Households with solar panels want storage that grows with their needs and that two installers can carry in and set up in minutes. We need a stackable lithium iron phosphate (LiFePO4) battery module, one storey of a home storage tower. Two to eight modules stand on a plain base, in series, under a control unit that holds the breaker and contactors.

Two people lower each module onto the one below. Nobody can reach between storeys, so once it is down it must be fully connected, with nothing plugged, switched or set by hand. Both poles of the string must arrive at the control unit on top. So must earth and three signal pairs: cell monitoring, interlock and wake. The base can only join contacts to each other. One M5 screw at each end holds the control unit down.

The tower stands against a wall in a garage or utility room and must be silent, so no fans. Gas from a failed cell must leave at the back. We expect to make 100,000 modules a year.

| Need | Target or limit |
|---|---|
| Energy | at least 4.5 kWh |
| String voltage, two to eight modules | 100 to 750 V, from empty to full |
| Continuous current (control unit's breaker) | 50 A |
| Insulation | for 1000 V DC |
| Mass | at most 55 kg |
| Footprint | at most 750 x 400 mm |
| Height added per storey | at most 180 mm |
| Placing error when lowered | 8 mm in any direction |
| Room for gloved fingers | 30 mm, over a 100 mm hand |
| Lifting strength | three times the module's weight |
| Load on the lowest module | seven modules and an 8 kg control unit |
| Protection | IP55 when stacked; IP2X at open connectors |
| Cell warming, full discharge at 50 A | at most 15 K |

# The design

**How many cells, and which**

The string voltage sets the count. A LiFePO4 cell runs from 2.5 to 3.65 V. Two empty modules must still give 100 V, so each needs at least 20 cells. Eight full ones may not pass 750 V, so 25 is the most. Sixteen large cells would hold the energy, but two such modules fall to 80 V.

I take 22 cells of 72 Ah: 22 x 3.2 V x 72 Ah = 5.07 kWh, and 55 to 80.3 V. Each cell is 148 x 38 x 120 mm and weighs 1.43 kg, so the cells make up 31.5 kg.

**Two rows standing up**

Cells sit at a 40 mm pitch. One row of 22 would be 880 mm long, over the 750 mm limit. Two rows of 11 are 439 mm long each. Standing, the cells are 120 mm high, and floor, bars, cover, rail and lid add 40 mm: a storey of 160 mm. Laid on edge, 148 mm high, they would need about 188 mm, which is too much.

The rows sit 35 mm off centre. That leaves a bay at one end for the connector, monitoring board and leads. The case is 675 x 350 mm.

**Handles that also steer the stack**

Gloved fingers need 30 mm of room. Grips recessed in the end walls would take about as much length as a pocket for a handle, and the tower would still need locators. So I put a bow handle on the lid at each end and a matching pocket in the floor. The handles disappear into the module above and guide it down.

The pocket is 19 mm wide and flares by 8 mm a side. The grip's top is 15 mm wide, so the mouth finds a handle 10 mm off sideways. Front to back it finds one 17 mm off. Landed, about 1 mm of play remains each way.

For lifting, three times the 55 kg limit is 810 N a handle. I size for 950 N. Spread along the 114 mm grip, that gives 950 x 114 / 8 = 13.5 N·m. The section round the M5 hole has a modulus of about 150 mm³, so the stress is 90 MPa, against roughly 160 MPa yield for die-cast A380.

Two M6 screws per handle enter closed rivet nuts, 24 mm from the end wall. At 30 mm, the connector's collar would leave fingers only 25 mm behind a third of one grip. At 24 mm it leaves 30.7 mm, and the pocket's mouth still just clears the bend at the floor's edge.

The 2 mm rim alone would see 475 N x 24 mm on perhaps 60 mm of width, about 285 MPa, and would yield. A folded bracket under the rim therefore takes the lift into the end wall.

**A connection nobody can see**

The base can only join contacts, so the string runs up through the modules and a separate return lead passes through each one. With two earths that makes four large contacts, plus six small ones for signals.

The pockets leave 1 mm of play, but shrouds and sleeves have only about 0.45 mm between them, so a fixed plug would jam. The plug floats 2 mm each way on four posts. A collar on the lid below enters its funnel and centres it before any contact meets.

Front to back, the pockets close in slowly. When the collar reaches the plug, 18 mm before landing, the module can still be 4.5 mm off, and the plug can rest 1.2 mm off centre: 5.7 mm together. A funnel alike all round would catch only 4.8 mm, so it reaches 2 mm further at front and back and catches 6.8 mm. That takes some width from the plug's gasket.

The sleeves round the sockets meet the pins' shrouds 14.5 mm before landing, when the collar is 3.5 mm inside the funnel. Their chamfers catch 2.1 mm. Cut at 45°, the longer ends would still leave the plug 3.4 mm off. So they slope at only 31° from level, and the funnel closes within those 3.5 mm all round, to 1.2 mm.

Contact order comes from pin length. Earth touches with about 9.6 mm still to go, power with 7.2 mm and signals with 2.9 mm. On lifting, the interlock opens first. The control unit then has 4.3 mm of travel in which to drop the current before the power pins part; its opening time must be checked against a fast lift. Contacts and seal should resist with about 150 N, an estimate to be tested. The module weighs 475 N, so weight closes the joint and no latch is needed. The control unit weighs only 78 N, so it must be pressed down until its screws are in.

Power sockets lie 3 mm below the mouth of a 6.6 mm hole in an insulating sleeve. Power pins stand inside shrouds and have plastic tips.

**Carrying 50 A, and stopping a fault**

Leads are 16 mm² (3.1 A/mm²) and pins 28 mm². Aluminium bars, 2 mm thick, are laser welded to the cell posts. The bar to each terminal is 40 mm² at its narrowest, 1.3 A/mm². A 100 A, 750 V DC fuse joins the two rows at the end away from the connector. Taken out, it leaves two separate 35 V rows for service.

**Holding cells that swell**

Foam pads between cells, squeezed from 3 to 2 mm, press each row with 0.15 MPa x 119 x 148 mm = 2.6 kN. Two stainless bands, 1 x 20 mm, close round extruded end plates. Their four strands yield at 80 mm² x 210 MPa = 17 kN.

Polycarbonate film wraps the rows, and a formed tray overlaps it by 13 mm at the bottom. Vents open into a duct under the lid, with the sense wires outside it. A relief valve in the back wall lets the gas out.

**A steel case for 100,000 a year**

A deep-drawn tub, 160 mm deep with 35 mm corners, would need several draws. I split the case instead:
- The wall is pierced sheet, rolled and butt welded at the back.
- Floor and lid are shallow pressings, pierced after drawing, with draw and bead radii of two thicknesses or more.
- Each pocket is two shallow drawn halves, welded together.
- Rim, beams and brackets are stamped.

All of it is DC01, 1.5 or 2 mm thick, and powder coated.

The walls carry the tower edge on edge. Seven modules and the control unit weigh 3.4 kN; over 2,980 mm² that is 1.1 MPa. A 1.5 mm wall 160 mm high buckles near 17 MPa.

Handles are die cast, with draft and cored legs. Housings, carriers and terminal blocks are moulded in V0 plastics, with tie bridges cored through windows so that the tools need no slides. Contacts are turned. Foam gaskets are die cut and squeezed 30 to 38% against hard stops.

Cells, fuse, rivet nuts, breather with relief valve, fire suppressor, thermistors, lugs and fasteners are bought.

**Building it in reach of the hands**

1. Weld and coat the case, then set the rivet nuts.
2. Fit breather and plug.
3. Stack, press and band each row, weld its bars, and add sense wires, cover and rail.
4. Lower the rows into the tray and bolt them down.
5. Lay the lid gasket. It is a closed ring, so it goes on before any lead reaches the lid.
6. Hold the lid upright in a jig over the connector bay and connect its leads.
7. Bolt in the fuse last and close the lid. A thin, flexible guard on the jig holds the leads' loops inside the rim, and is drawn out once the gap is too low for them.
8. Screw the lid down, fit the handles and test every module's insulation between string and case.

**Check against the brief**

- Energy: met, 5.07 kWh.
- String voltage: met, 110 to 642 V.
- 50 A: to be tested. The leads carry 3.1 A/mm², but a power socket's four thin fingers, 11 mm² together, carry 4.6 A/mm² over 10 mm of their length.
- 1000 V insulation: to be tested; I aim for 8 mm clearance, or solid film.
- Mass: met, 48.4 kg.
- Footprint: met, 675 x 358 mm with the breather's head.
- Storey: met, 160 mm.
- Placing error: met. The pockets catch 10 mm or more, and the plug's funnel then catches 6.8 mm where 4.5 + 1.2 = 5.7 mm is needed.
- Finger room: met. Both grips have 37 mm below them, and at the connector's end the collar leaves 30.7 mm behind the grip. Only the collar's foot comes nearer, to 28 mm; it is 3.5 mm high and leaves 33 mm between itself and the grip's height.
- Lifting strength: to be tested. The grips are calculated for 1.9 kN, four times the weight; the brackets and their welds must be proved by a pull test.
- Stack load: met where the edges overlap fully, 1.1 MPa against 17 MPa for buckling. Where only 0.5 mm overlaps, the edge sees 3.4 MPa, but whether tolerances leave that much isn't shown yet.
- IP55 and IP2X: to be tested.
- Warming: about 7 K by estimate. 45 W for 1.44 h is 233 kJ into 31.5 kg of cells at about 1 kJ/kg·K. To be tested.
- Silence: met, there is no fan.
- Gas at the back: valve provided, flow to be tested.
- 100,000 a year: the processes suit it, but the time for connecting the lid and folding in its leads must be worked out.
- Control unit: met, a tapped M5 hole in each grip.

Weak spots that remain:
- With 1 mm of play, stacked wall edges may overlap by only 0.5 mm. The handles can shift another 0.3 mm on their screws, and weld tolerances come on top. I must add these up before release; if no overlap is left, the pockets have to fit closer.
- Welded cells can't be replaced.
- Leads to the lid need long untied loops, which must be folded into the bay as it shuts. A trapped one could short the string to the case, which is why the lid's jig needs its guard, not drawn yet, and every closed module gets an insulation test. The hazard stays open: a pinched lead can still pass that test, and a lid opened for service may have no jig. The bay needs a fixed guard inside the rim.

design.py (build123d, millimetres) builds the pieces and their assembly, and ends with product, the parts list, where each made piece names the folder of its shop programs. Its other words: bodies: what moves as one, the first standing still; joins: how the copies of a body hold; order: each copy with the way it comes from, and how far; part_of: the larger machine; in_place: wound, tied or threaded where it sits; carries: the load of its use; yearly: how many are made in a year; spec: the ratings, loads, sizes and flows of such a product; tools: tool points with their payload; harnesses: wires and cables with their ends, holds and runs, cut to length. Part 1 of 2:

FILE: design.py
"""Stackable LiFePO4 battery module: 22 cells in series, 70.4 V, 72 Ah."""
from math import atan, radians, tan

from build123d import *


# Case
length, width, height, corner = 675, 350, 160, 35
sheet, plate = 1.5, 2
fit = sheet + 0.1  # from the wall's outside to what is welded into it
foam, squeezed = 3, 2  # the collar's gasket, free and fitted
plug_foam, plug_gap = 5, 3.5  # the plug's two seals
lid_foam, lid_gap = 4, 2.5  # extra soft (15 kPa), so that the lid bows 0.35 at most between its screws
rim_top = height - sheet - lid_gap
rim_opening = ((592, 314), 12)
floor_lip, draw_r = 14, 3
platform, platform_y, platform_h = (487, 146), 85, 5.5  # one under each row, clear of the beads below; the keel between them bears on the ground
pocket_w, pocket_bow, pocket_r = 19, [(80, 0), (70, 48)], 12  # takes and centres the handle below
flare, flare_h = 8, 12  # of each side of its mouth: it finds a handle that is 10 off
root_gap = 0.1  # of the seam between a pocket's halves
beam_l, beam_w, beam_h, clinch_d = 308, 20, 14, 8.7
bracket_l, bracket_w, bracket_h = 176, 40, 45
breather_at, breather_d = (-275, 110), 32  # M32 x 1.5 in the back wall, far from board and connector
breather_hole, breather_ring = breather_d + 0.3, (34, 2)  # its O-ring: bore and cord
earth_at = (262, -95)  # so far from the plug that its earth lead lets it float
lid_nut_d, lid_nut_head, handle_nut_d, handle_nut_head = 6, 9, 9, 13
m3_hole, m4_hole, m6_hole = 3.4, 4.5, 6.6

# Lid
lid_inset, screw_inset = 2, 10
lid_size = (length - 2 * lid_inset, width - 2 * lid_inset)
lid_screws = [(x, s * (width / 2 - screw_inset)) for s in (-1, 1) for x in (-284, -94, 94, 284)]
lid_screws += [(s * (length / 2 - screw_inset), y) for s in (-1, 1) for y in (-120, 120)]
field_x, field_y = 131, 114
field_screws = [(-field_x, field_y), (field_x, field_y)]
o_bore, o_cord, o_groove = 13, 1.5, 1.2  # O-rings round those two screws
sink_d, sink_hole, dimple = 9, 5.2, 1  # ISO 10642 M4, sunk in dimples that stand on the nuts
bead_w, bead_h, bead_r = 33, 4, 12
beads = [(-259, 199, y) for y in (-115, -54)]
beads += [(*span, y) for y in (45, 106) for span in ((-259, -150), (-106, 111), (156, 199))]

# Handle
handle_x, handle_h, grip_t, grip_r = 312, 46, 9, 3  # as far out as the bend at the floor's edge lets the pockets go: the collar leaves 30.7 for fingers
foot_w, grip_w = 18, 15
bow_outside = [(79, 0), (74, 26), (63, handle_h)]
bow_inside = [(62.5, 0), (57, handle_h - grip_t)]
leg_y, leg_seat, leg_recess = 71, 4, 12.6
grip_hole_z = handle_h - grip_t / 2

# Connector, the maker's own face. Its heights count from the lid's top, on which the next floor stands.
connector_at = (251, 71)
collar, collar_r, collar_h = (45, 99), 8, 21
collar_foot, foot_h, collar_taper = 2.5, 3.5, 1.5
wall = 2.5  # of the mouldings
deck = squeezed + wall
tube_d, tube_bore, tube_top = 12.4, 9.2, 20
lip_hole, lip_t, sunk = 6.6, 2.5, 7.5  # IP2X: the test finger stops 1.7 from the socket, whose head lies sunk in the deck
shroud_l, guide, guide_l = 19, 0.8, 2  # chamfers of shrouds and sleeves: they catch 2.1, and the collar has centred the plug to 1.2 by then
signal_block = (14, 20)
contact_x, contact_y = 8, 25
contacts = [(a * contact_x, b * contact_y) for a, b in ((-1, -1), (1, 1), (1, -1), (-1, 1))]  # string, return and two earths
signals = [(x, y) for x in (-3, 3) for y in (-6, 0, 6)]  # daisy chain, interlock and wake pairs
collar_screws = [(x, y) for x in (-16, 16) for y in (-43, 43)]
lid_window = ((34, 78), 9)
barrier, well, well_h, potting_h = (3.4, 13), (13, 24), 4, 3.5  # barrier: thickness, and reach past the lugs' screws
roof = collar_h + plug_gap  # of the plug's well
plug_flange, plug_seat, plug_t, funnel, skirt = (68, 156), sheet + plug_gap, 3, 3.5, 2
reach = 2  # by which the funnel is longer at front and back, where the pockets close in slowly: it catches 6.8 there
floor_window = ((54, 112), 10)
float_posts, post_d, play = [(x, y) for x in (-22, 22) for y in (-68, 68)], 8, 2  # more play than the handles have in their pockets
post_l, post_foot = plug_seat + plug_t - sheet, 10

# Contacts
pin_d, pin_l, earth_l, cap_l, stem_d, stem_l = 6, 15.5, 18.5, 3.5, 2.5, 4
head_d, head_l, shank_d, shank_l, knurl_l, thread_l = 12, 2, 11, 12, 5, 8.5  # the shank's end bears the lug on 63 mm2, out to the washer's rim
tap_drill, tap_drill_l, cup_l = 4.2, 12, 4
socket_l, socket_mouth, socket_lip, socket_relief, finger_d, finger_l = 12.5, 5.8, 1.5, 6.5, 7.6, 11.5
signal_d, signal_l, signal_head, signal_head_l, signal_shank, signal_tail, cup_d = 2, 11.5, 4, 2.5, 3, 10, 1.3
neck_d, neck_at, neck_l = 2.2, 3.5, 1.5  # a groove in the signal contacts' tails, which the potting locks
signal_mouth, signal_finger_d, signal_lead_in = 1.9, 2.6, 0.2
slit, lead_in, nose_l, grip_fit = 0.6, 0.5, 1, 0.06

# Cell rows
cells, cell_t, cell_w, cell_h = 11, 38, 148, 120
pad_t, pad_gap = 3, 2  # microcellular polyurethane, 0.15 MPa as fitted: 2.6 kN on the row, and 12 of room for it to swell
film, wrap, tray_h, tray_gap = 0.5, 20, 13, 0.8  # the liners overlap by wrap and tray_h, for creepage
post_y, cell_post_d, post_h = 57.5, 16, 2.5
pitch = cell_t + pad_gap
row_l = cells * pitch - pad_gap + 2 * film
row_x, row_y = -35, 77.5
cell_z = platform_h + sheet + film
bar_z = cell_z + cell_h + post_h
cell_xs = [(cells // 2 - i) * pitch for i in range(cells)]
end_t, end_w, end_h, end_r, end_wall = 20, cell_w + 3, 90, 10, 3  # holds the bands 1 off the side liners
end_z = platform_h + sheet + beam_h
bolt_x, bolt_y, block_screw_y, web_w = 12, 65, 10, 8
band_t, band_w, band_zs = 1, 20, (15, 55)
carrier_t, carrier_h, rib, duct_y, vent = 1.8, 10.5, 1.8, 14.5, (14, 22)  # its deck lies 0.7 under the posts' tops
rail_l, rail_w, rail_h, rail_t, hook_at = row_l + 34, 36, 16, 1.2, (180, 10)
bar_w, bar_t, bar_hole, hump_h, hump_top = 24, 2, 4, 3, 8
terminal_x, terminal_y, terminal_w, terminal_r = 27, 38.5, 20, 3
block_h = bar_z - end_z - end_h
block_post_l = cell_z + cell_h + carrier_h + film - end_z - end_h - wall
insert_hole, insert_l, insert_head, insert_head_t = 8.1, 12.7, 14, 1.3
fuse_d, fuse_l, fuse_y = 24, 54, row_y - terminal_y
sensor, sensor_h, sensor_y = (6, 5), 2.5, post_y - 8

# Monitoring board
board, board_r, board_t, board_holes, standoff_l = (140, 88), 2, 1.6, 38, 10
header_x, header_y, header_pitch, header_pins = 33, 28, 2, 16
link_x, link_y = 64, -34

# What holds the wiring
bridge, tie_window = (10, 4), (4, 12)  # moulded bridges for ties 2.5 wide, and the windows that core them
lane_y, tap_inset, tie_ahead = 22, 9, 13  # the sense wires' lanes from a row's middle; a tap's weld and its tie from the cell's post
block_rim, block_bridge = 8, (34, 0)
saddle, saddle_h, tunnel = (12, 12), 6, (5.5, 2)  # of the bought mounts, for ties to 4.8 wide
screw_mount_h, ear_l, ear_w, ear_t = 10, 11, 8, 2
peg_d, peg_l, fin_pitch = 5, 12, 2
stud_mount_h, tie_stud_d, tie_stud_l, tie_stud_foot = 14, 5, 9, (9, 0.8)
pocket_tie, end_ties = (-58, 38), [(12, 82), (-120, 35), (20, 115)]  # y, z: string in; string out, earth to the lid, signals
back_ties = [(295, 75, 45), (285, 35, 30)]  # x, z and slope: return and earth climb from them in one turn each, clear of the case
floor_ties, lid_tie, inline_y = [(236, -40), (236, -110)], (282, 45), 10  # signals


def outline(inset=0):
    return RectangleRounded(length - 2 * inset, width - 2 * inset, corner - inset)


def grown(size, radius, by, **options):
    return RectangleRounded(size[0] + 2 * by, size[1] + 2 * by, radius + by, **options)


def level(z):
    return Plane.XY.offset(z)


def edges_at(part, z):
    return part.edges().filter_by_position(Axis.Z, z - 0.01, z + 0.01)


def drill(places, d, z0, z1, taper=0):
    with BuildSketch(level(z0)) as holes:
        with Locations(*places):
            Circle(d / 2)
    extrude(holes.sketch, z1 - z0, taper=taper, mode=Mode.SUBTRACT)


def flat(size, r, t, window=None, holes=()):
    """A rounded rectangle of sheet, with a (size, radius) window and (places, diameter) holes."""
    with BuildPart() as p:
        with BuildSketch():
            RectangleRounded(*size, r)
            if window:
                RectangleRounded(*window[0], window[1], mode=Mode.SUBTRACT)
        extrude(amount=t)
        for places, d in holes:
            drill(places, d, 0, t)
    return p.part


def turned(*profile):
    """Revolves (diameter, z) points about Z."""
    with BuildPart() as p:
        with BuildSketch(Plane.XZ):
            Polygon(*[(d / 2, z) for d, z in profile], align=None)
        revolve(axis=Axis.Z)
    return p.part


# ---- Case


def make_wall():  # its seam lies at the back and is dressed flush
    with BuildPart() as p:
        with BuildSketch():
            outline()
            RectangleRounded(length - 2 * sheet, width - 2 * sheet, corner - sheet, mode=Mode.SUBTRACT)
        extrude(amount=height)
        with BuildSketch(Plane.XZ), Locations(breather_at):
            Circle(breather_hole / 2)
        extrude(amount=-width, mode=Mode.SUBTRACT)
    return p.part


def floor_form(skin, top):
    """The room above the floor's underside (skin 0) or above its upper face (skin = sheet)."""
    with BuildPart() as p:
        with BuildSketch(level(skin)):
            outline(fit + skin)
        extrude(amount=top - skin)
        fillet(edges_at(p, skin), draw_r + sheet - skin)
        with BuildSketch(level(skin)), Locations((row_x, -platform_y), (row_x, platform_y)):
            grown(platform, 12, platform_h + (skin - sheet) * tan(radians(22.5)))
        extrude(amount=platform_h, taper=45, mode=Mode.SUBTRACT)
        fillet(edges_at(p, platform_h + skin), draw_r + skin)
        fillet([e for w in p.faces().sort_by(Axis.Z)[0].inner_wires() for e in w.edges()], draw_r + sheet - skin)
    return p.part


floor_windows = [((pocket_w + 2 * flare, 2 * pocket_bow[0][0]), draw_r, (x, 0)) for x in (-handle_x, handle_x)] + [(*floor_window, connector_at)]


def make_floor():
    under, above = floor_form(0, floor_lip), floor_form(sheet, floor_lip)
    with BuildPart() as p:
        add(under)
        add(above, mode=Mode.SUBTRACT)
        with BuildSketch():
            for size, r, at in floor_windows:
                with Locations(at):
                    RectangleRounded(*size, r)
        extrude(amount=sheet, mode=Mode.SUBTRACT)
    return p.part


def pocket_form(skin, bottom=0):
    """The room within a pocket half's inner face (skin 0) or its outer one; it runs on past the mouth at y = 0."""
    (mouth, _), (top, high) = pocket_bow
    lean = (mouth - top) / high
    half = [(mouth + 10 * lean + skin, -10), (top + skin * (1 - lean), high + skin)]
    side, knee = pocket_w / 2 + skin, flare_h + skin * tan(atan(flare / flare_h) / 2)
    with BuildPart() as p:
        with BuildSketch(Plane.YZ) as s:
            Polygon((-10, bottom), (2 * high, bottom), (2 * high, side), (knee, side), (-10, side + (knee + 10) * flare / flare_h), align=None)
            fillet(s.vertices().sort_by_distance((knee, side))[0], 2 * draw_r + sheet - skin)
        extrude(amount=2 * mouth, both=True)
        extrude(bow(half, [pocket_r + skin]), 4 * side, (0, 0, 1), both=True, mode=Mode.INTERSECT)
        walls = p.faces().filter_by(lambda f: abs(f.normal_at().Z) < 0.01 and f.center().Y > 0)
        fillet([f.edges().sort_by(Axis.Z)[-1] for f in walls], draw_r + skin)
    return p.part


def make_pocket_half():
    outer, inner = pocket_form(sheet), pocket_form(0)
    with BuildPart() as p:
        add(outer)
        add(inner, mode=Mode.SUBTRACT)
        split(bisect_by=Plane.XZ, keep=Keep.BOTTOM)
    return p.part


def channel(span, depth, t, run):
    """A channel along X with its legs hanging from z = 0, bent at a radius of one thickness."""
    with BuildPart() as p:
        with BuildSketch(Plane.YZ), Locations((0, -depth)):
            RectangleRounded(span, 2 * depth, 2 * t)
            RectangleRounded(span - 2 * t, 2 * (depth - t), t, mode=Mode.SUBTRACT)
        extrude(amount=run / 2, both=True)
        split(bisect_by=level(-depth))
    return p.part


beam_nuts = [s * row_y + y for s in (-1, 1) for y in (-bolt_y, bolt_y)]


def make_beam():
    with BuildPart() as p:
        add(channel(beam_w, beam_h, sheet, beam_l))
        drill([(y, 0) for y in beam_nuts], clinch_d, -sheet, 0)
    return p.part


bracket_x = length / 2 - fit - bracket_w / 2
cheek_nose, cheek_toe = 12, 12


def make_handle_bracket():  # spot welded under the rim and drilled with it; takes the lift into the end wall
    with BuildPart() as p:
        add(channel(bracket_l, bracket_h, plate, bracket_w))
        with BuildSketch(Plane.XZ):
            x = bracket_w / 2
            Polygon((-x, -cheek_nose), (-x, -bracket_h), (x - cheek_toe, -bracket_h), align=None)
        extrude(amount=bracket_l, both=True, mode=Mode.SUBTRACT)
        drill([(handle_x - bracket_x, y) for y in (-leg_y, leg_y)], handle_nut_d, -plate, 0)
    return p.part


handle_screws = [(x, y) for x in (-handle_x, handle_x) for y in (-leg_y, leg_y)]


rim = dict(size=(length - 2 * fit, width - 2 * fit), r=corner - fit, t=plate, window=rim_opening,
           holes=[(lid_screws, lid_nut_d), (handle_screws, handle_nut_d)])
lid_gasket = dict(size=lid_size, r=corner - lid_inset, t=lid_foam, window=rim_opening,
                  holes=[(lid_screws, lid_nut_head + 0.2), (handle_screws, handle_nut_head + 0.2)])


def make_rim():  # the welding jig sets its depth in the wall
    return flat(**rim)


def make_lid_gasket():
    return flat(**lid_gasket)


# ---- Lid and handles


def beaded(skin, inset):
    """All below the lid's underside (skin 0) or its top (skin = sheet)."""
    with BuildPart() as p:
        with BuildSketch(level(skin)):
            outline(inset)
        extrude(amount=-10 - skin)
        with BuildSketch(level(skin)):
            for x0, x1, y in beads:
                with Locations(((x0 + x1) / 2, y)):
                    grown((x1 - x0, bead_w), bead_r, bead_h + (skin - sheet) * tan(radians(22.5)))
        extrude(amount=bead_h, taper=45)
        fillet(edges_at(p, skin + bead_h), draw_r + skin)
        land = p.faces().filter_by(Plane.XY).sort_by(Axis.Z)[1]
        fillet([e for w in land.inner_wires() for e in w.edges()], draw_r + sheet - skin)
        drill(lid_screws + field_screws, sink_d + 2 * (sheet - skin) * tan(radians(22.5)), skin, skin - dimple, taper=45)
    return p.part


def make_lid():
    top, under = beaded(sheet, lid_inset), beaded(0, 0)
    with BuildPart() as p:
        add(top)
        add(under, mode=Mode.SUBTRACT)
        with BuildSketch():
            with Locations(*handle_screws):
                Circle(m6_hole / 2)
            with Locations(connector_at):
                RectangleRounded(*lid_window[0], lid_window[1])
                with Locations(*collar_screws):
                    Circle(m3_hole / 2)
        extrude(amount=sheet, mode=Mode.SUBTRACT)
        with Locations(level(sheet)), Locations(*lid_screws, *field_screws):
            CounterSinkHole(sink_hole / 2, sink_d / 2, sheet + dimple, 90)
    return p.part


def bow(half, radii):
    """One face of the handle's bow, from its right half."""
    with BuildSketch() as s:
        Polygon(*half, *[(-y, z) for y, z in reversed(half)], align=None)
        for (_, z), r in zip(half[1:], radii):
            fillet(s.vertices().filter_by_position(Axis.Y, z - 0.01, z + 0.01), r)
    return s.sketch


def handle_taper():
    with BuildPart() as p:
        with BuildSketch(Plane.XZ):
            Polygon((-foot_w / 2, 0), (foot_w / 2, 0), (grip_w / 2, handle_h), (-grip_w / 2, handle_h), align=None)
        extrude(amount=bow_outside[0][0], both=True)
    return p.part


def handle_casting():
    with BuildPart() as p:
        with BuildSketch(Plane.YZ):
            add(bow(bow_outside, (50, 12)))
            add(bow(bow_inside, (7,)), mode=Mode.SUBTRACT)
        extrude(amount=foot_w, both=True)
        add(handle_taper(), mode=Mode.INTERSECT)
        cheeks = p.faces().filter_by(lambda f: abs(f.normal_at().X) > 0.9)
        edges = cheeks.edges().filter_by(lambda e: e.center().Z > 1)
        inside = edges.filter_by(lambda e: abs(e.center().Y) < bow_inside[0][0] and e.center().Z < grip_hole_z)
        fillet(inside, grip_r)  # where the fingers bear
        fillet(edges - inside, 1.2)
        with BuildSketch(level(handle_h)), GridLocations(0, 2 * (leg_y + leg_recess / 2), 1, 2):
            RectangleRounded(leg_recess, 2 * leg_recess, 5)
        extrude(amount=leg_seat - handle_h, taper=1.4, mode=Mode.SUBTRACT)
        drill([(0, -leg_y), (0, leg_y)], m6_hole + 0.3, leg_seat, 0, taper=2)
        with BuildSketch(level(handle_h - 4)), GridLocations(0, 60, 1, 2):  # a core so narrow that fingers bridge it
            SlotOverall(52, 2.6, rotation=90)
        extrude(amount=4 - handle_h, taper=-2, mode=Mode.SUBTRACT)
        fillet(edges_at(p, handle_h - 4).filter_by(lambda e: abs(e.center().Y) < 61 and abs(e.center().X) < 2), 1)
    return p.part


def make_handle():
    with BuildPart() as p:
        add(handle_casting())
        with Locations((0, 0, grip_hole_z)):  # M5, for the tower's top unit
            Cylinder(2.5, foot_w, rotation=(0, 90, 0), mode=Mode.SUBTRACT)
    return p.part


# ---- Connector


def make_collar():
    with BuildPart() as p:
        with BuildSketch():
            grown(collar, collar_r, collar_foot)
        extrude(amount=foot_h, taper=1)
        with BuildSketch(level(foot_h)):
            RectangleRounded(*collar, collar_r)
        extrude(amount=collar_h - foot_h, taper=collar_taper)
        with BuildSketch(level(collar_h)):
            grown(collar, collar_r, -2.9)
        extrude(amount=-collar_h, taper=1, mode=Mode.SUBTRACT)
        with BuildSketch(level(deck)), Locations(*collar_screws):  # screw bosses in the corners
            Circle(4.2)
        extrude(amount=collar_h - deck - 1, taper=1)
        for by, top in ((1, squeezed), (-1.8, deck)):  # rooms for the gasket and the housing
            with BuildSketch():
                grown(collar, collar_r, by)
            extrude(amount=top, taper=1, mode=Mode.SUBTRACT)
        drill(collar_screws, 2.5, deck, collar_h - 3.5, taper=0.6)
    return p.part


def terminal_side(seat):
    """What stands behind a wall from z = 0: bosses round the shanks, whose shoulders lie at z = seat,
    barriers that part the lugs and keep them from turning, and the well for the signal contacts' potting."""
    cross = well[1] / 2 + 2
    with BuildPart() as p:
        with BuildSketch(level(wall)), Locations(*contacts):
            Circle(head_d / 2 + 1.9)
        extrude(amount=seat + shank_l - wall - 0.5, taper=0.6)
        with BuildSketch(level(wall)):
            with GridLocations(0, contact_y + barrier[1] + cross, 1, 2):
                Rectangle(barrier[0], contact_y + barrier[1] - cross)
            with GridLocations(0, 2 * cross, 1, 2):
                Rectangle(28, 2)
        extrude(amount=seat + shank_l + 10, taper=0.6)
        with BuildSketch(level(wall)):
            Rectangle(well[0] + 4, 2 * cross)
        extrude(amount=well_h, taper=0.6)
        add(well_room(well_h), mode=Mode.SUBTRACT)
    return p.part


def well_room(high):
    with BuildPart() as p:
        with BuildSketch(level(wall)):
            RectangleRounded(*well, 3)
        extrude(amount=high, taper=-1)
    return p.part


def contact_holes(z, way, seat=0):
    """From a wall's front at z: seats that grip the knurls, and drafted holes behind the large ones."""
    drill(signals, signal_shank - grip_fit / 2, z, z + way * wall)
    z += way * seat
    drill(contacts, shank_d - grip_fit, z, z + way * knurl_l)
    drill(contacts, shank_d + 0.35, z + way * shank_l, z + way * knurl_l, taper=0.6)


def make_socket_housing():
    with BuildPart() as p:
        with BuildSketch(level(squeezed)):
            grown(collar, collar_r, -2.1)
        extrude(amount=wall)
        with BuildSketch(), Locations(*collar_screws):  # stops of the gasket
            Circle(3)
        extrude(amount=squeezed)
        with BuildSketch(level(deck)):
            RectangleRounded(*signal_block, 3)
        extrude(amount=tube_top - deck, taper=0.6)
        add(Pos(0, 0, deck) * Rot(0, 180, 0) * terminal_side(sunk))
        drill(contacts, tube_d + 0.25, deck, deck - sunk, taper=0.6)
        contact_holes(deck, -1, sunk)
        drill(signals, signal_head + 0.7, tube_top, deck, taper=0.6)
        drill(collar_screws, 3.2, 0, deck)
    return p.part


def make_socket_sleeve():  # glued into the deck, on the socket's head
    top = tube_top - deck + sunk - head_l
    return turned((tube_bore, 0), (tube_d, 0), (tube_d - 0.35, top - guide_l), (tube_d - 0.35 - 2 * guide, top), (lip_hole + 1.2, top),
                  (lip_hole, top - 0.6), (lip_hole, top - lip_t), (tube_bore - 0.4, top - lip_t))


def make_potting():
    tail = Rot(0, 180, 0) * make_signal_pin()
    with BuildPart() as p:
        add(well_room(potting_h))
        with Locations(*signals):
            add(tail, mode=Mode.SUBTRACT)
    return p.part


def make_plug_housing():  # floats on four posts, under washers that don't clamp it
    depth, mouth, bore = roof - plug_seat, 0.9, tube_d + 0.8
    longer = (collar[0], collar[1] + 2 * reach)
    with BuildPart() as p:
        with BuildSketch(level(plug_seat)):
            RectangleRounded(*plug_flange, 10)
        extrude(amount=plug_t)
        with BuildSketch(level(plug_seat)):
            grown(collar, collar_r, mouth + wall)
        extrude(amount=depth + wall, taper=2.5)
        fillet(edges_at(p, roof + wall), 2)
        fillet(p.faces().filter_by(Plane.XY).sort_by(Axis.Z)[1].inner_wires()[0].edges(), 3)
        with BuildSketch(level(plug_seat)):  # the funnel's skirt, which the gasket centres
            grown(longer, collar_r, mouth + funnel + 0.9)
        extrude(amount=-skirt, taper=2.5)
        with BuildSketch(level(plug_seat - skirt)):
            grown(collar, collar_r, mouth)
        extrude(amount=depth + skirt, taper=2.5, mode=Mode.SUBTRACT)
        with BuildSketch(level(plug_seat - skirt)):  # the funnel, flatter at front and back: it closes at one height all round, before sleeves meet shrouds
            grown(longer, collar_r, mouth + funnel)
        with BuildSketch(level(plug_seat - skirt + funnel)):  # ends just within the room above, so that no ledge is left
            grown(collar, collar_r, mouth - 0.3)
        loft(ruled=True, mode=Mode.SUBTRACT)
        for at in contacts:
            with BuildSketch(level(roof)), Locations(at):
                Circle(tube_d / 2 + 2.4)
            extrude(amount=-shroud_l, taper=0.6)
        add(Pos(0, 0, roof) * terminal_side(0))
        drill(contacts, bore, roof - shroud_l, roof, taper=0.6)
        with Locations(level(roof - shroud_l)), Locations(*contacts):
            Cone(bore / 2 + guide, bore / 2 - guide, 2 * guide_l, align=(Align.CENTER, Align.CENTER, Align.MIN), mode=Mode.SUBTRACT)
        contact_holes(roof, 1)
        drill(float_posts, post_d + 2 * play, plug_seat, plug_seat + plug_t)
    return p.part


# Seals of the connector
collar_gasket = dict(size=[v + 1.6 for v in collar], r=collar_r + 0.8, t=foam, window=lid_window, holes=[(collar_screws, 6.2)])
plug_gasket = dict(size=plug_flange, r=10, t=plug_foam, window=((56, 112 + 2 * reach), 13), holes=[(float_posts, post_foot + 0.2)])
mating_seal = dict(size=[v - 0.4 for v in collar], r=collar_r, t=plug_foam, window=([v - 9 for v in collar], 4))


def make_collar_gasket():
    return flat(**collar_gasket)


def make_plug_gasket():
    return flat(**plug_gasket)


def make_mating_seal():
    return flat(**mating_seal)


def contact_tail(d, run, hole, depth):
    """A contact's shank below its shoulder at z = 0, and the hole for its screw or wire."""
    return [(0, depth - run), (hole, depth - run - 0.3 * hole), (hole, -run), (d - 0.6, -run), (d, 0.3 - run), (d, 0)]


def power_tail():
    tail = contact_tail(shank_d, shank_l, tap_drill, tap_drill_l)
    return [*tail[:2], (tap_drill, thread_l - shank_l), (5, thread_l - shank_l), (5, -shank_l), *tail[3:]]


def signal_end():
    *cup, shoulder = contact_tail(signal_shank, signal_tail, cup_d, cup_l)
    return [*cup, (signal_shank, -neck_at - neck_l), (neck_d, -neck_at - neck_l), (neck_d, -neck_at), (signal_shank, -neck_at), shoulder]


def make_power_pin():
    hole = pin_l - stem_l - 1
    return turned(*power_tail(), (head_d, 0), (head_d, head_l), (pin_d, head_l), (pin_d, pin_l - lead_in),
                  (pin_d - 0.4, pin_l), (stem_d, pin_l), (stem_d, hole), (0, hole - 0.3 * stem_d))


def make_earth_pin():  # meets its socket 2.4 before the power pins do
    return turned(*power_tail(), (head_d, 0), (head_d, head_l), (pin_d, head_l), (pin_d, earth_l - nose_l),
                  (pin_d - 2, earth_l), (0, earth_l))


def make_pin_cap():
    stem = stem_d - 0.1
    return turned((0, -stem_l), (stem, -stem_l), (stem, 0), (pin_d - 0.4, 0), (pin_d - 2, cap_l), (0, cap_l))


def make_power_socket():
    top = sunk + socket_l
    root, lip = top - finger_l, top - socket_lip
    body = turned(*power_tail(), (head_d, 0), (head_d, head_l), (finger_d, head_l), (finger_d, top), (socket_mouth + 2 * lead_in, top),
                  (socket_mouth, top - lead_in), (socket_mouth, lip), (socket_relief, lip), (socket_relief, root - 0.5),
                  (socket_mouth, root - 0.5), (socket_mouth, root - 1), (0, root - 1 - 0.3 * socket_mouth))
    with BuildPart() as p:
        add(body)
        with BuildSketch(level(top)):  # four fingers, 0.2 closer than the pin: 11 N and 370 MPa each
            Rectangle(2 * head_d, slit)
            Rectangle(slit, 2 * head_d)
        extrude(amount=-finger_l, mode=Mode.SUBTRACT)
    return p.part


def make_signal_pin():
    return turned(*signal_end(), (signal_head, 0), (signal_head, signal_head_l), (signal_d, signal_head_l),
                  (signal_d, signal_l - nose_l), (signal_d - 1, signal_l), (0, signal_l))


def make_signal_socket():
    root = socket_l - finger_l
    body = turned(*signal_end(), (signal_head, 0), (signal_head, root), (signal_finger_d, root),
                  (signal_finger_d, socket_l), (signal_mouth + 2 * signal_lead_in, socket_l), (signal_mouth, socket_l - signal_lead_in),
                  (signal_mouth, root), (0, root - 0.3 * signal_mouth))
    with BuildPart() as p:
        add(body)
        with BuildSketch(level(socket_l)):  # two fingers, 0.1 closer than the pin
            Rectangle(2 * signal_head, slit)
        extrude(amount=-finger_l, mode=Mode.SUBTRACT)
    return p.part


# ---- Cell rows

cell_pad = dict(size=(cell_h - 1, cell_w), r=2, t=pad_t)
side_liner = dict(size=(row_l - 4 * film, cell_h), r=2, t=film)
row_cover = dict(size=(row_l, cell_w), r=2, t=film)


def make_cell_pad():
    return flat(**cell_pad)


end_liner_w = cell_w + 4 * film


def make_end_liner():  # its flaps fold over the side liners
    return channel(end_liner_w, wrap, film, cell_h)


def tray_form(skin, top=tray_h):
    """The room within the floor liner's inner face (skin 0) or its outer one."""
    with BuildPart() as p:
        with BuildSketch(level(-skin)):
            grown((row_l, 2 * row_y + end_liner_w), 2, tray_gap + skin)
        extrude(amount=top + skin, taper=-3)
        fillet(edges_at(p, -skin), tray_gap + skin)
    return p.part


def make_floor_liner():
    outer, inner = tray_form(film), tray_form(0)
    with BuildPart() as p:
        add(outer)
        add(inner, mode=Mode.SUBTRACT)
    return p.part


def make_side_liner():
    return flat(**side_liner)


def make_row_cover():
    with BuildPart() as p:
        add(flat(**row_cover))
        with BuildSketch(), GridLocations(pitch, 0, cells, 1):
            SlotOverall(vent[1], vent[0], rotation=90)
        extrude(amount=film, mode=Mode.SUBTRACT)
    return p.part


rail_screws = [(s * (row_l + end_t) / 2, y) for s in (-1, 1) for y in (-block_screw_y, block_screw_y)]


def make_top_rail():  # holds the cells down, and the row is lifted by its holes; vent gas rises through the slots and runs under the lid
    with BuildPart() as p:
        add(Rot(180, 0, 0) * channel(rail_w, rail_h, rail_t, rail_l))
        with BuildSketch(), GridLocations(pitch, 0, cells, 1):
            SlotOverall(vent[1], vent[0], rotation=90)
        extrude(amount=rail_t, mode=Mode.SUBTRACT)
        drill(rail_screws, m4_hole, 0, rail_t)
        with BuildSketch(Plane.XZ), Locations(hook_at, (-hook_at[0], hook_at[1])):
            Circle(m6_hole / 2)
        extrude(amount=rail_w, both=True, mode=Mode.SUBTRACT)
    return p.part


def end_section():
    webs = [-bolt_y + 3, -board_holes, -block_screw_y, block_screw_y, board_holes, bolt_y - 3]
    with BuildSketch() as s:
        Rectangle(end_t, end_w, align=(Align.MIN, Align.CENTER))
        fillet(s.vertices().group_by(Axis.X)[-1], end_r)
        fillet(s.vertices().group_by(Axis.X)[0], 0.5)
        for y0, y1 in zip(webs, webs[1:]):
            with Locations((end_t / 2, (y0 + y1) / 2)):
                RectangleRounded(end_t - 2 * end_wall, y1 - y0 - web_w, 2, mode=Mode.SUBTRACT)
        with GridLocations(0, 2 * bolt_y, 1, 2), Locations((end_t / 2, 0)):
            SlotOverall(end_t - 2 * end_wall, m6_hole, mode=Mode.SUBTRACT)
    return s.sketch


def make_end_plate():
    with BuildPart() as p:
        extrude(end_section(), end_h)
        drill([(end_t / 2, y) for y in (-block_screw_y, block_screw_y)], 4, end_h - 10, end_h)
        with BuildSketch(Plane.YZ.offset(end_t)), Locations((0, end_h / 2)), Locations(*board_screws):
            Circle(1.5)
        extrude(amount=-8, mode=Mode.SUBTRACT)
    return p.part


band_loop = (row_l + 2 * end_t, end_w)


def make_band():  # 17 kN at yield for a row's two
    with BuildPart() as p:
        with BuildSketch():
            grown(band_loop, end_r, band_t)
            RectangleRounded(*band_loop, end_r, mode=Mode.SUBTRACT)
        extrude(amount=band_w)
    return p.part


band_splice = dict(size=(band_w, 50), r=2, t=band_t)


def make_band_splice():  # lap welded over the band's two ends
    return flat(**band_splice)


def bar_places(side):
    """The series bars of the front (-1) or rear (1) row lie toward the other row and away from it in turn."""
    return [(x - pitch / 2, side * (post_y if i % 2 else -post_y)) for i, x in enumerate(cell_xs[:-1])]


def tie_windows(places, top):
    """The rooms under bridges that are top high."""
    with BuildPart() as p:
        with BuildSketch(), Locations(*places):
            RectangleRounded(*tie_window, 0.8)
        extrude(amount=top - rib, taper=3)
    return p.part


def tie_bridges(places, z, top):
    """Bars along X on a deck at z; a cable tie goes under each and round the bundle on it, with its head to the side."""
    with BuildSketch(level(z)) as bars, Locations(*places):
        RectangleRounded(*bridge, 1)
    extrude(bars.sketch, top - z, taper=1)
    add(tie_windows(places, top), mode=Mode.SUBTRACT)


def lane_ties(side):
    """One ahead of each cell's tap, in the two lanes in turn; the last is where the inner lane leaves the row."""
    return [(x + tie_ahead, side * (-1) ** i * lane_y) for i, x in enumerate(cell_xs + cell_xs[:1])]


def make_carrier(side=-1):
    pocket, fence = (pitch + bar_w + 0.8, bar_w + 0.8), post_h + bar_t
    with BuildPart() as p:
        with BuildSketch():
            RectangleRounded(row_l, cell_w, 3)
        extrude(amount=carrier_t)
        with BuildSketch(level(carrier_t)), Locations(*bar_places(side)):  # a pocket for each bar
            grown(pocket, 0.8, rib)
        extrude(amount=fence - carrier_t, taper=1)
        with BuildSketch(level(carrier_t)):  # ribs that carry cover and rail; the inner ones keep vent gas off the wires
            with GridLocations(0, 2 * duct_y, 1, 2):
                Rectangle(row_l - 6, rib)
            with GridLocations(0, 2 * post_y + pocket[1] + rib + 0.8, 1, 2):
                Rectangle(row_l - 6, rib)
        extrude(amount=carrier_h - carrier_t, taper=1)
        with BuildSketch(level(fence)), Locations(*bar_places(side)):
            RectangleRounded(*pocket, 0.8)
        extrude(amount=carrier_t - fence, taper=1, mode=Mode.SUBTRACT)
        with BuildSketch():
            with GridLocations(pitch, 2 * post_y, cells, 2):  # the posts locate it
                SlotOverall(cell_post_d + 1.6, cell_post_d + 0.6)
            with GridLocations(pitch, 0, cells, 1):
                SlotOverall(vent[1], vent[0], rotation=90)
        extrude(amount=carrier_t, mode=Mode.SUBTRACT)
        tie_bridges(lane_ties(side), carrier_t, carrier_t + rib)
    return p.part


def make_rear_carrier():
    return make_carrier(1)


def make_series_bar():
    end, foot, mid = (pitch + bar_w) / 2, hump_top / 2 + hump_h, bar_t / 2
    with BuildPart() as p:
        with BuildSketch(Plane.XZ):
            with BuildLine():  # the hump gives as the cells swell
                half = [(hump_top / 2, mid + hump_h), (foot, mid), (end, mid)]
                FilletPolyline(*[(-x, z) for x, z in reversed(half)], *half, radius=bar_t + mid - 0.5)
            trace(line_width=bar_t)
        extrude(amount=bar_w / 2, both=True)
        drill([(-pitch / 2, 0), (pitch / 2, 0)], bar_hole, 0, bar_t)
    return p.part


terminal_hole = (row_l / 2 + terminal_x - cell_xs[0], terminal_y - post_y)
arm = [terminal_hole[1] + s * terminal_w / 2 for s in (-1, 1)]  # passes 16.5 from the row bolt's axis
terminal_outline = [(-bar_w / 2, -bar_w / 2), (-bar_w - arm[0], arm[0]), *[(terminal_hole[0] + terminal_w / 2, y) for y in arm],
                    (bar_w / 2, arm[1]), (bar_w / 2, bar_w / 2), (-bar_w / 2, bar_w / 2)]


def make_terminal_bar():
    with BuildPart() as p:
        with BuildSketch() as s:
            Polygon(*terminal_outline, align=None)
            fillet(s.vertices(), terminal_r)
        extrude(amount=bar_t)
        drill([(0, 0)], bar_hole, 0, bar_t)
        drill([terminal_hole], m6_hole, 0, bar_t)
    return p.part


def make_terminal_block():
    size, middle, side, top = (39, 106), (21, 0), block_rim, block_h - insert_head_t
    bosses = [(terminal_x, -terminal_y), (terminal_x, terminal_y)]
    with BuildPart() as p:
        with BuildSketch(), Locations(middle):
            RectangleRounded(*size, 5)
        extrude(amount=side, taper=1)
        with BuildSketch(level(side)), Locations(middle):
            grown(size, 5, -2.1)
        extrude(amount=wall - side, taper=1, mode=Mode.SUBTRACT)
        with BuildSketch(level(wall)), Locations((middle[0], -terminal_y), (middle[0], terminal_y)):
            Rectangle(size[0] - 3, 1.8)
        extrude(amount=side - wall, taper=1)
        with BuildSketch(level(wall)), Locations(*bosses):
            Circle(8.7)
        extrude(amount=top - wall, taper=1)
        drill(bosses, insert_hole, top, wall, taper=0.55)
        drill([(end_t / 2, y) for y in (-block_screw_y, block_screw_y)], m4_hole, 0, wall)
        tie_bridges([block_bridge], wall, side)
    return p.part


board_screws = [(x, y) for x in (-board_holes, board_holes) for y in (-board_holes, board_holes)]


def make_board():
    return flat(board, board_r, board_t, holes=[(board_screws, 3.2)])


# ---- Bought parts


def make_cell():
    with BuildPart() as p:
        add(flat((cell_t, cell_w), 2, cell_h))
        with BuildSketch(level(cell_h)), Locations((0, -post_y), (0, post_y)):  # the plus post is toward +y
            Circle(cell_post_d / 2)
        extrude(amount=post_h)
        with BuildSketch(level(cell_h)):
            SlotOverall(vent[1] - 2, vent[0] - 2, rotation=90)
        extrude(amount=-0.5, mode=Mode.SUBTRACT)
    return p.part


def make_fuse():
    with BuildPart() as p:
        with BuildSketch():
            RectangleRounded(16, 2 * fuse_y + 16, 3)
        extrude(amount=bar_t)
        with Locations((0, 0, bar_t / 2)):
            Cylinder(fuse_d / 2, fuse_l, rotation=(90, 0, 0))
        drill([(0, -fuse_y), (0, fuse_y)], m6_hole, 0, bar_t)
    return p.part


lug_reach, palm_w, palm_l, barrel_d, barrel_z = 25, 12, 9, 8, 4.6


def make_lug(hole):
    with BuildPart() as p:
        with BuildSketch(), Locations((palm_l / 2 - palm_w / 4, 0)):
            RectangleRounded(palm_l + palm_w / 2, palm_w, 1)
        extrude(amount=bar_t)
        with BuildSketch(Plane.YZ.offset(lug_reach)), Locations((0, barrel_z)):
            Circle(barrel_d / 2)
        extrude(amount=palm_l - 1.5 - lug_reach)
        with BuildSketch(Plane.YZ.offset(lug_reach)), Locations((0, barrel_z)):
            Circle(5.5 / 2)
        extrude(amount=-10, mode=Mode.SUBTRACT)
        drill([(0, 0)], hole, 0, bar_t)
    return p.part


def make_suppressor():
    with BuildPart() as p:
        with BuildSketch():
            RectangleRounded(2 * field_x + 22, 26, 8)
        extrude(amount=-16)
        with Locations((-field_x, 0), (field_x, 0)):
            CounterBoreHole(2, sink_d / 2 + 0.8, dimple, 13)
        with BuildSketch(), Locations((-field_x, 0), (field_x, 0)):
            Circle((o_bore + o_cord) / 2 + 1)
            Circle((o_bore + o_cord) / 2 - 1, mode=Mode.SUBTRACT)
        extrude(amount=-o_groove, mode=Mode.SUBTRACT)
    return p.part


def make_breather():  # its spring and membrane are left off
    groove = [(sum(breather_ring) + s * 2.7, z) for s, z in ((-1, 0), (-1, 1.5), (1, 1.5), (1, 0))]
    return turned((0, 4), (24, 4), (24, -10), (breather_d, -10), (breather_d, 0), *groove, (42, 0), (42, 6), (38, 8), (0, 8))


def ring(d, bore, t):
    return turned((bore, 0), (d, 0), (d, t), (bore, t))


def hexagon(across, z0, z1, bore=0):
    with BuildPart() as p:
        with BuildSketch(level(z0)):
            RegularPolygon(across / 2, 6, major_radius=False)
            if bore:
                Circle(bore / 2, mode=Mode.SUBTRACT)
        extrude(amount=z1 - z0)
    return p.part


def screw(d, run, head, key):
    """A screw with its head's (diameter, z) outline and a socket."""
    top, tip = head[-1][1], 0.12 * d
    body = turned((0, -run), (d - 2 * tip, -run), (d, tip - run), *head, (0, top))
    with BuildPart() as p:
        add(body)
        add(hexagon(key, top - 0.45 * d, top), mode=Mode.SUBTRACT)
    return p.part


def cap_screw(d, run):
    head, key = {5: (8.5, 4), 6: (10, 5)}[d]
    return screw(d, run, [(d, 0), (head, 0), (head, 0.9 * d), (0.9 * head, d)], key)


def pan_screw(d, run, head, high):
    return screw(d, run, [(d, 0), (head, 0), (head, 0.45 * high), (0.6 * head, high)], 0.55 * d)


def rivet_nut(d, body, head, high, run):
    # closed at its end; its head is the gasket's stop; the seal under the head and the bulge under the sheet are left off
    return turned((0, -run), (body, -run), (body, 0), (head, 0), (head, high), (d + 0.6, high), (d, high - 0.3), (d, 2 - run), (0, 2 - run))


def make_insert():  # its head carries the bar, so no plastic is clamped; the knurl, 8.7 across, is left off
    body = insert_hole + 0.1
    return turned((6, -insert_l), (body, -insert_l), (body, -insert_head_t), (insert_head, -insert_head_t), (insert_head, 0), (6, 0))


def spacer(d, across, run, stud, depth):
    with BuildPart() as p:
        add(hexagon(across, 0, run))
        Cylinder(d / 2, stud, align=(Align.CENTER, Align.CENTER, Align.MAX))
        drill([(0, 0)], d, run - depth, run)
    return p.part


def tie_saddle(high):
    """A bundle lies on it along X; its tie passes through the tunnel."""
    with BuildPart() as p:
        add(flat(saddle, 2, high))
        with Locations((0, 0, high - saddle_h / 2)):
            Box(tunnel[0], saddle[1], tunnel[1], mode=Mode.SUBTRACT)
    return p.part


def make_tie_stud():
    foot, foot_t = tie_stud_foot
    return turned((0, 0), (foot, 0), (foot, foot_t), (tie_stud_d, foot_t), (tie_stud_d, tie_stud_l), (0, tie_stud_l))


def make_stud_mount():  # the pawls that bite into the stud's thread are left off
    with BuildPart() as p:
        add(tie_saddle(stud_mount_h))
        drill([(0, 0)], tie_stud_d - grip_fit, 0, tie_stud_l + 0.3)
        drill([(0, 0)], tie_stud_foot[0] + 1, 0, tie_stud_foot[1] + 0.5)
    return p.part


def make_peg_mount():  # its saddle sits on the boss's top, and its fins spring into the hole
    fins = [point for z in range(-peg_l, -fin_pitch, fin_pitch) for point in ((peg_d, z), (insert_hole, z + fin_pitch - 0.5), (insert_hole, z + fin_pitch))]
    with BuildPart() as p:
        add(tie_saddle(saddle_h))
        add(turned((0, -peg_l), *fins, (peg_d, -fin_pitch), (peg_d, 0), (0, 0)))
    return p.part


def make_screw_mount():
    with BuildPart() as p:
        add(tie_saddle(screw_mount_h))
        with BuildSketch(), Locations((ear_l / 2, 0)):
            SlotCenterToCenter(ear_l, ear_w)
        extrude(amount=ear_t)
        drill([(ear_l, 0)], m3_hole, 0, ear_t)
    return p.part


# ---- Places

flip, sides = Rot(0, 180, 0), (-1, 1)
spring_t = {5: 1.2, 6: 1.5}  # conical washers, pressed flat
below, above = Pos(*connector_at, 0), Pos(*connector_at, height)
rows = [Pos(row_x, s * row_y, 0) for s in sides]
ends = [row * Rot(0, 0, a) * Pos(row_l / 2, 0, end_z) for row in rows for a in (0, 180)]
blocks = [end * Pos(0, 0, end_h) for end in ends]
block_posts = [at * Pos(end_t / 2, y, wall) for at in blocks for y in (-block_screw_y, block_screw_y)]
beams = [Pos(row_x + s * (row_l / 2 + bolt_x), 0, end_z) * Rot(0, 0, 90) for s in sides]
bolts = [end * Pos(bolt_x, y, end_h) for end in ends for y in (-bolt_y, bolt_y)]
hands = [s for s in sides for end in range(2)]  # the side of each end plate on which its pole lies
terminals = [at * Pos(terminal_x, s * terminal_y, block_h) for at, s in zip(blocks, hands)]  # minus, fuse, plus, fuse
board_at = ends[0] * Pos(end_t + standoff_l, 0, end_h / 2) * Plane.YZ.location
board_posts = [board_at * Pos(*at) for at in board_screws]
plug_seats = [below * Pos(*at, roof) * flip for at in contacts]
socket_seats = [above * Pos(*at, deck - sunk) for at in contacts]
signal_seats = [below * Pos(*at, roof) * flip for at in signals] + [above * Pos(*at, deck) for at in signals]
contact_lugs = [seat * Pos(0, 0, -shank_l) * flip * Rot(0, 0, 90 if y > 0 else -90) for seat, (x, y) in zip(plug_seats + socket_seats, 2 * contacts)]
studs = [Pos(*earth_at, sheet), Pos(*earth_at, height - sheet) * flip]
stud_lugs = [stud * Pos(0, 0, z) * Rot(0, 0, a) for stud in studs for z, a in ((2, 90), (2 + bar_t, -90))]
terminal_lugs = [at * Pos(0, 0, bar_t) * Rot(0, 0, a) for at, a in zip(terminals[::2], (0, -70))]
along_y, facing_west, facing_south = Rot(0, 0, 90), Plane((0, 0, 0), (0, 1, 0), (-1, 0, 0)).location, Plane.XZ.location
tie_studs = [Pos(handle_x - (pocket_w + root_gap) / 2 - sheet, *pocket_tie) * facing_west, *[Pos(*at, sheet) * along_y for at in floor_ties],
             *[Pos(length / 2 - sheet, *at) * facing_west for at in end_ties],
             *[Pos(x, width / 2 - sheet, z) * facing_south * Rot(0, 0, a) for x, z, a in back_ties], Pos(*lid_tie, height - sheet) * flip * along_y]
peg_mount = blocks[2] * Pos(terminal_x, -terminal_y, block_h - insert_head_t) * along_y  # in the plus block's spare boss
screw_mount = ends[2] * Pos(end_t, -board_holes - ear_l, end_h / 2 - board_holes) * Plane.YZ.location  # on a spare hole of the rear end plate
sensors = [(k, i, s * out) for k, s in enumerate(sides) for i, out in ((3, 1), (8, -1))]  # row, cell and side of each thermistor


if __name__ == "__main__":
    pocket_half, beam, bracket, handle = make_pocket_half(), make_beam(), make_handle_bracket(), make_handle()
    cell, pad, end_plate, band, film_side, film_end = make_cell(), make_cell_pad(), make_end_plate(), make_band(), make_side_liner(), make_end_liner()
    splice, cover, series_bar, terminal_bar, block = make_band_splice(), make_row_cover(), make_series_bar(), make_terminal_bar(), make_terminal_block()
    power_pin, earth_pin, pin_cap, power_socket = make_power_pin(), make_earth_pin(), make_pin_cap(), make_power_socket()
    signal_pin, signal_socket, socket_sleeve, potting, rail = make_signal_pin(), make_signal_socket(), make_socket_sleeve(), make_potting(), make_top_rail()
    standoff, block_post = spacer(3, 5.5, standoff_l, 6, 7), spacer(4, 7, block_post_l, 10, 12)
    small_lug, large_lug, lug_sleeve, thermistor = make_lug(5.3), make_lug(6.4), ring(barrel_d + 1, barrel_d, lug_reach), flat(sensor, 1, sensor_h)
    lid_nut, handle_nut = rivet_nut(4, lid_nut_d, lid_nut_head, lid_gap - dimple, 14), rivet_nut(6, handle_nut_d, handle_nut_head, lid_gap, 20)
    earth_nut, insert, tie_stud, stud_mount = hexagon(10, 0, 5.2, 6), make_insert(), make_tie_stud(), make_stud_mount()
    clinch_nut = turned((6, -0.9), (clinch_d, -0.9), (clinch_d, 0), (11, 0), (11, 4), (6, 4))
    float_post = turned((0, 0), (post_foot, 0), (post_foot, 0.8), (post_d, 0.8), (post_d, post_l), (4, post_l), (4, 0.5), (0, 0.5))
    earth_stud = turned((0, 0), (12, 0), (12, 2), (6, 2), (6, 16), (0, 16))
    washer, wide_washer, spring_5, spring_6 = ring(12, 6.4, 1.6), ring(16, 4.3, 1), ring(11, 5.3, spring_t[5]), ring(14, 6.4, spring_t[6])
    lid_screw, collar_screw = screw(4, 12, [(4, -2.48), (8.96, 0)], 2.5), pan_screw(2.9, 13, 5.5, 2.4)
    handle_screw, row_bolt, contact_screw, terminal_screw = cap_screw(6, 20), cap_screw(6, 100), cap_screw(5, 10), cap_screw(6, 16)
    float_screw, rail_screw, board_screw = pan_screw(4, 6, 8, 3.1), pan_screw(4, 10, 8, 3.1), pan_screw(3, 6, 5.6, 2.4)
    back_wall = Pos(breather_at[0], width / 2, breather_at[1]) * Rot(-90, 0, 0)
    assembly = Compound(children=[
        Location((0, 0, 0)) * make_wall(),  # Wall-1
        Location((0, 0, 0)) * make_floor(),  # Floor-1
        *[Pos(s * handle_x, 0, sheet) * Rot(0, 0, a) * Plane.YZ.offset(root_gap / 2).location * pocket_half for s in sides for a in (0, 180)],  # Pocket half
        *[at * beam for at in beams],  # Beam
        *[at * Pos(y, 0, -sheet) * flip * clinch_nut for at in beams for y in beam_nuts],  # Beam nut
        *[Rot(0, 0, a) * Pos(bracket_x, 0, rim_top - plate) * bracket for a in (180, 0)],  # Handle bracket
        Pos(0, 0, rim_top - plate) * make_rim(),  # Rim-1
        *[Pos(*at, rim_top) * lid_nut for at in lid_screws],  # Lid nut
        *[Pos(*at, rim_top) * handle_nut for at in handle_screws],  # Handle nut
        back_wall * make_breather(),  # Breather-1
        back_wall * Pos(0, 0, 0.75) * Torus(sum(breather_ring) / 2, breather_ring[1] / 2),  # Breather seal-1
        back_wall * Pos(0, 0, -sheet) * flip * hexagon(36, 0, 5, breather_d),  # Breather nut-1
        Pos(0, 0, rim_top - (lid_foam - lid_gap) / 2) * make_lid_gasket(),  # Lid gasket-1
        Pos(0, 0, height - sheet) * make_lid(),  # Lid-1
        *[Pos(*at, height) * lid_screw for at in lid_screws + field_screws],  # Lid screw
        Pos(0, field_y, height - sheet) * make_suppressor(),  # Suppressor-1
        *[Pos(*at, height - sheet - o_groove / 2) * Torus((o_bore + o_cord) / 2, o_cord / 2) for at in field_screws],  # Suppressor seal
        *[Pos(s * handle_x, 0, height) * handle for s in sides],  # Handle
        *[Pos(*at, height + leg_seat) * handle_screw for at in handle_screws],  # Handle screw
        above * make_collar_gasket(),  # Collar gasket-1
        above * make_socket_housing(),  # Socket housing-1
        above * make_collar(),  # Collar-1
        *[above * Pos(*at, -sheet) * flip * collar_screw for at in collar_screws],  # Collar screw
        *[seat * power_socket for seat in socket_seats],  # Power socket
        *[seat * Pos(0, 0, head_l) * socket_sleeve for seat in socket_seats],  # Socket sleeve
        *[seat * signal_socket for seat in signal_seats[6:]],  # Signal socket
        below * Pos(0, 0, sheet) * make_plug_gasket(),  # Plug gasket-1
        below * make_plug_housing(),  # Plug housing-1
        below * Pos(0, 0, roof - plug_foam) * make_mating_seal(),  # Mating seal-1
        *[seat * power_pin for seat in plug_seats[:2]],  # Power pin
        *[seat * Pos(0, 0, pin_l) * pin_cap for seat in plug_seats[:2]],  # Pin cap
        *[seat * earth_pin for seat in plug_seats[2:]],  # Earth pin
        *[seat * signal_pin for seat in signal_seats[:6]],  # Signal pin
        *[at * potting for at in (below * Pos(0, 0, roof), above * Pos(0, 0, deck) * flip)],  # Potting
        *[below * Pos(*at, sheet) * float_post for at in float_posts],  # Float post
        *[below * Pos(*at, plug_seat + plug_t) * wide_washer for at in float_posts],  # Float washer
        *[below * Pos(*at, plug_seat + plug_t + 1) * float_screw for at in float_posts],  # Float screw
        *[at * small_lug for at in contact_lugs],  # Contact lug
        *[at * Pos(palm_l, 0, barrel_z) * Rot(0, 90, 0) * lug_sleeve for at in contact_lugs + terminal_lugs],  # Lug sleeve
        *[at * Pos(0, 0, bar_t) * spring_5 for at in contact_lugs],  # Contact washer
        *[at * Pos(0, 0, bar_t + spring_t[5]) * contact_screw for at in contact_lugs],  # Contact screw
        *[at * earth_stud for at in studs],  # Earth stud

        *[at * large_lug for at in stud_lugs],  # Earth lug
        *[at * Pos(0, 0, bar_t) * spring_6 for at in stud_lugs[1::2]],  # Earth washer
        *[at * Pos(0, 0, bar_t + spring_t[6]) * earth_nut for at in stud_lugs[1::2]],  # Earth nut
        Pos(row_x, 0, cell_z) * make_floor_liner(),  # Floor liner-1
        *[row * Pos(x, 0, cell_z) * Rot(0, 0, 180 * i) * cell for row in rows for i, x in enumerate(cell_xs)],  # Cell
        *[row * Pos(cell_xs[0] - (i - 0.5) * pitch - pad_t / 2, 0, cell_z + cell_h / 2) * Rot(0, 90, 0) * pad for row in rows for i in range(1, cells)],  # Cell pad
        *[at * Pos(0, 0, cell_z + cell_h / 2 - end_z) * Rot(0, 90, 0) * film_end for at in ends],  # End liner
        *[at * end_plate for at in ends],  # End plate
        *[row * Pos(0, s * cell_w / 2, cell_z + cell_h / 2) * Rot(-90 * s, 0, 0) * film_side for row in rows for s in sides],  # Side liner
        *[row * Pos(0, 0, end_z + z) * band for row in rows for z in band_zs],  # Band
        *[row * Pos(-band_loop[0] / 2 - band_t, 0, end_z + z + band_w / 2) * Rot(0, -90, 0) * splice for row in rows for z in band_zs],  # Band splice
        *[at * washer for at in bolts],  # Row washer
        *[at * Pos(0, 0, 1.6) * row_bolt for at in bolts],  # Row bolt
        rows[0] * Pos(0, 0, cell_z + cell_h) * make_carrier(),  # Carrier-1
        rows[1] * Pos(0, 0, cell_z + cell_h) * make_rear_carrier(),  # Rear carrier-1
        *[row * Pos(*at, bar_z) * series_bar for row, s in zip(rows, sides) for at in bar_places(s)],  # Series bar
        *[at * Pos(0, 0, bar_t / 2) * Rot(90 - 90 * s, 0, 0) * Pos(-terminal_hole[0], -terminal_hole[1], -bar_t / 2) * terminal_bar for at, s in zip(terminals, hands)],  # Terminal bar
        *[rows[k] * Pos(cell_xs[i], s * sensor_y, bar_z + bar_t) * thermistor for k, i, s in sensors],  # Thermistor
        *[row * Pos(0, 0, cell_z + cell_h + carrier_h) * cover for row in rows],  # Row cover
        *[at * block for at in blocks],  # Terminal block
        *[at * block_post for at in block_posts],  # Block post
        *[row * Pos(0, 0, cell_z + cell_h + carrier_h + film) * rail for row in rows],  # Top rail
        *[at * Pos(0, 0, block_post_l + rail_t) * rail_screw for at in block_posts],  # Rail screw
        *[at * insert for at in terminals],  # Insert
        Pos(row_x - row_l / 2 - terminal_x, 0, bar_z + bar_t) * make_fuse(),  # Fuse-1
        *[at * large_lug for at in terminal_lugs],  # Terminal lug
        *[at * Pos(0, 0, 2 * bar_t) * spring_6 for at in terminals],  # Terminal washer
        *[at * Pos(0, 0, 2 * bar_t + spring_t[6]) * terminal_screw for at in terminals],  # Terminal screw
        *[at * Pos(0, 0, -standoff_l) * standoff for at in board_posts],  # Standoff
        board_at * make_board(),  # Board-1
        *[at * Pos(0, 0, board_t) * board_screw for at in board_posts],  # Board screw
        *[at * tie_stud for at in tie_studs],  # Tie stud
        *[at * stud_mount for at in tie_studs],  # Stud mount
        peg_mount * make_peg_mount(),  # Peg mount-1
        screw_mount * make_screw_mount(),  # Screw mount-1
        screw_mount * Pos(ear_l, 0, ear_t) * pan_screw(3, 8, 5.6, 2.4),  # Mount screw-1
    ])

# ---- Wiring
# The lid is connected while a jig holds it upright over the rim's inner edge, at the connector's end. Each lead to it has a loop
# behind its tie that reaches so far, and folds into the bay as the lid shuts. All but the earths are insulated for the tower's 1000 V.

up, down, east, west, south, north = (0, 0, 1), (0, 0, -1), (1, 0, 0), (-1, 0, 0), (0, -1, 0), (0, 1, 0)
amps, bleed_amps, signal_amps, sensor_amps = 50, 0.05, 0.02, 0.001
power_wire, earth_wire, fine_wire = "16 mm2 silicone 1000 V orange", "16 mm2 flex green-yellow", "AWG24 PTFE 1000 V"
lead_d, trunk_d, lane_d, loom_d, pair_d = 8, 6, 3.4, 4.6, 2
stud_mounts = {use: (f"Stud mount-{n}", at * Pos(0, 0, stud_mount_h)) for n, (use, at) in enumerate(zip(
    ("string in", "floor 1", "floor 2", "string out", "bond", "signals", "return", "earth", "lid"), tie_studs), 1)}


def spot(place, *at):
    return list((place * Pos(*at)).position)


def heading(place):
    return list(place.x_axis.direction)


def tie(copy, seat, d):
    """Round a bundle d across that lies along X on its seat."""
    return {"tie": copy, "at": spot(seat, 0, 0, d / 2), "along": heading(seat)}


def lug(kind, n, on):
    place = {"Contact": contact_lugs, "Terminal": terminal_lugs, "Earth": stud_lugs}[kind][n - 1]
    return {"on": on, "drawn": f"{kind} lug-{n}", "by": "ring M5" if kind == "Contact" else "ring M6", "at": spot(place, lug_reach, 0, barrel_z),
            "out": heading(place), "fitted_in_place": kind != "Earth"}  # crimped on the bench, after its shrink sleeve is threaded on
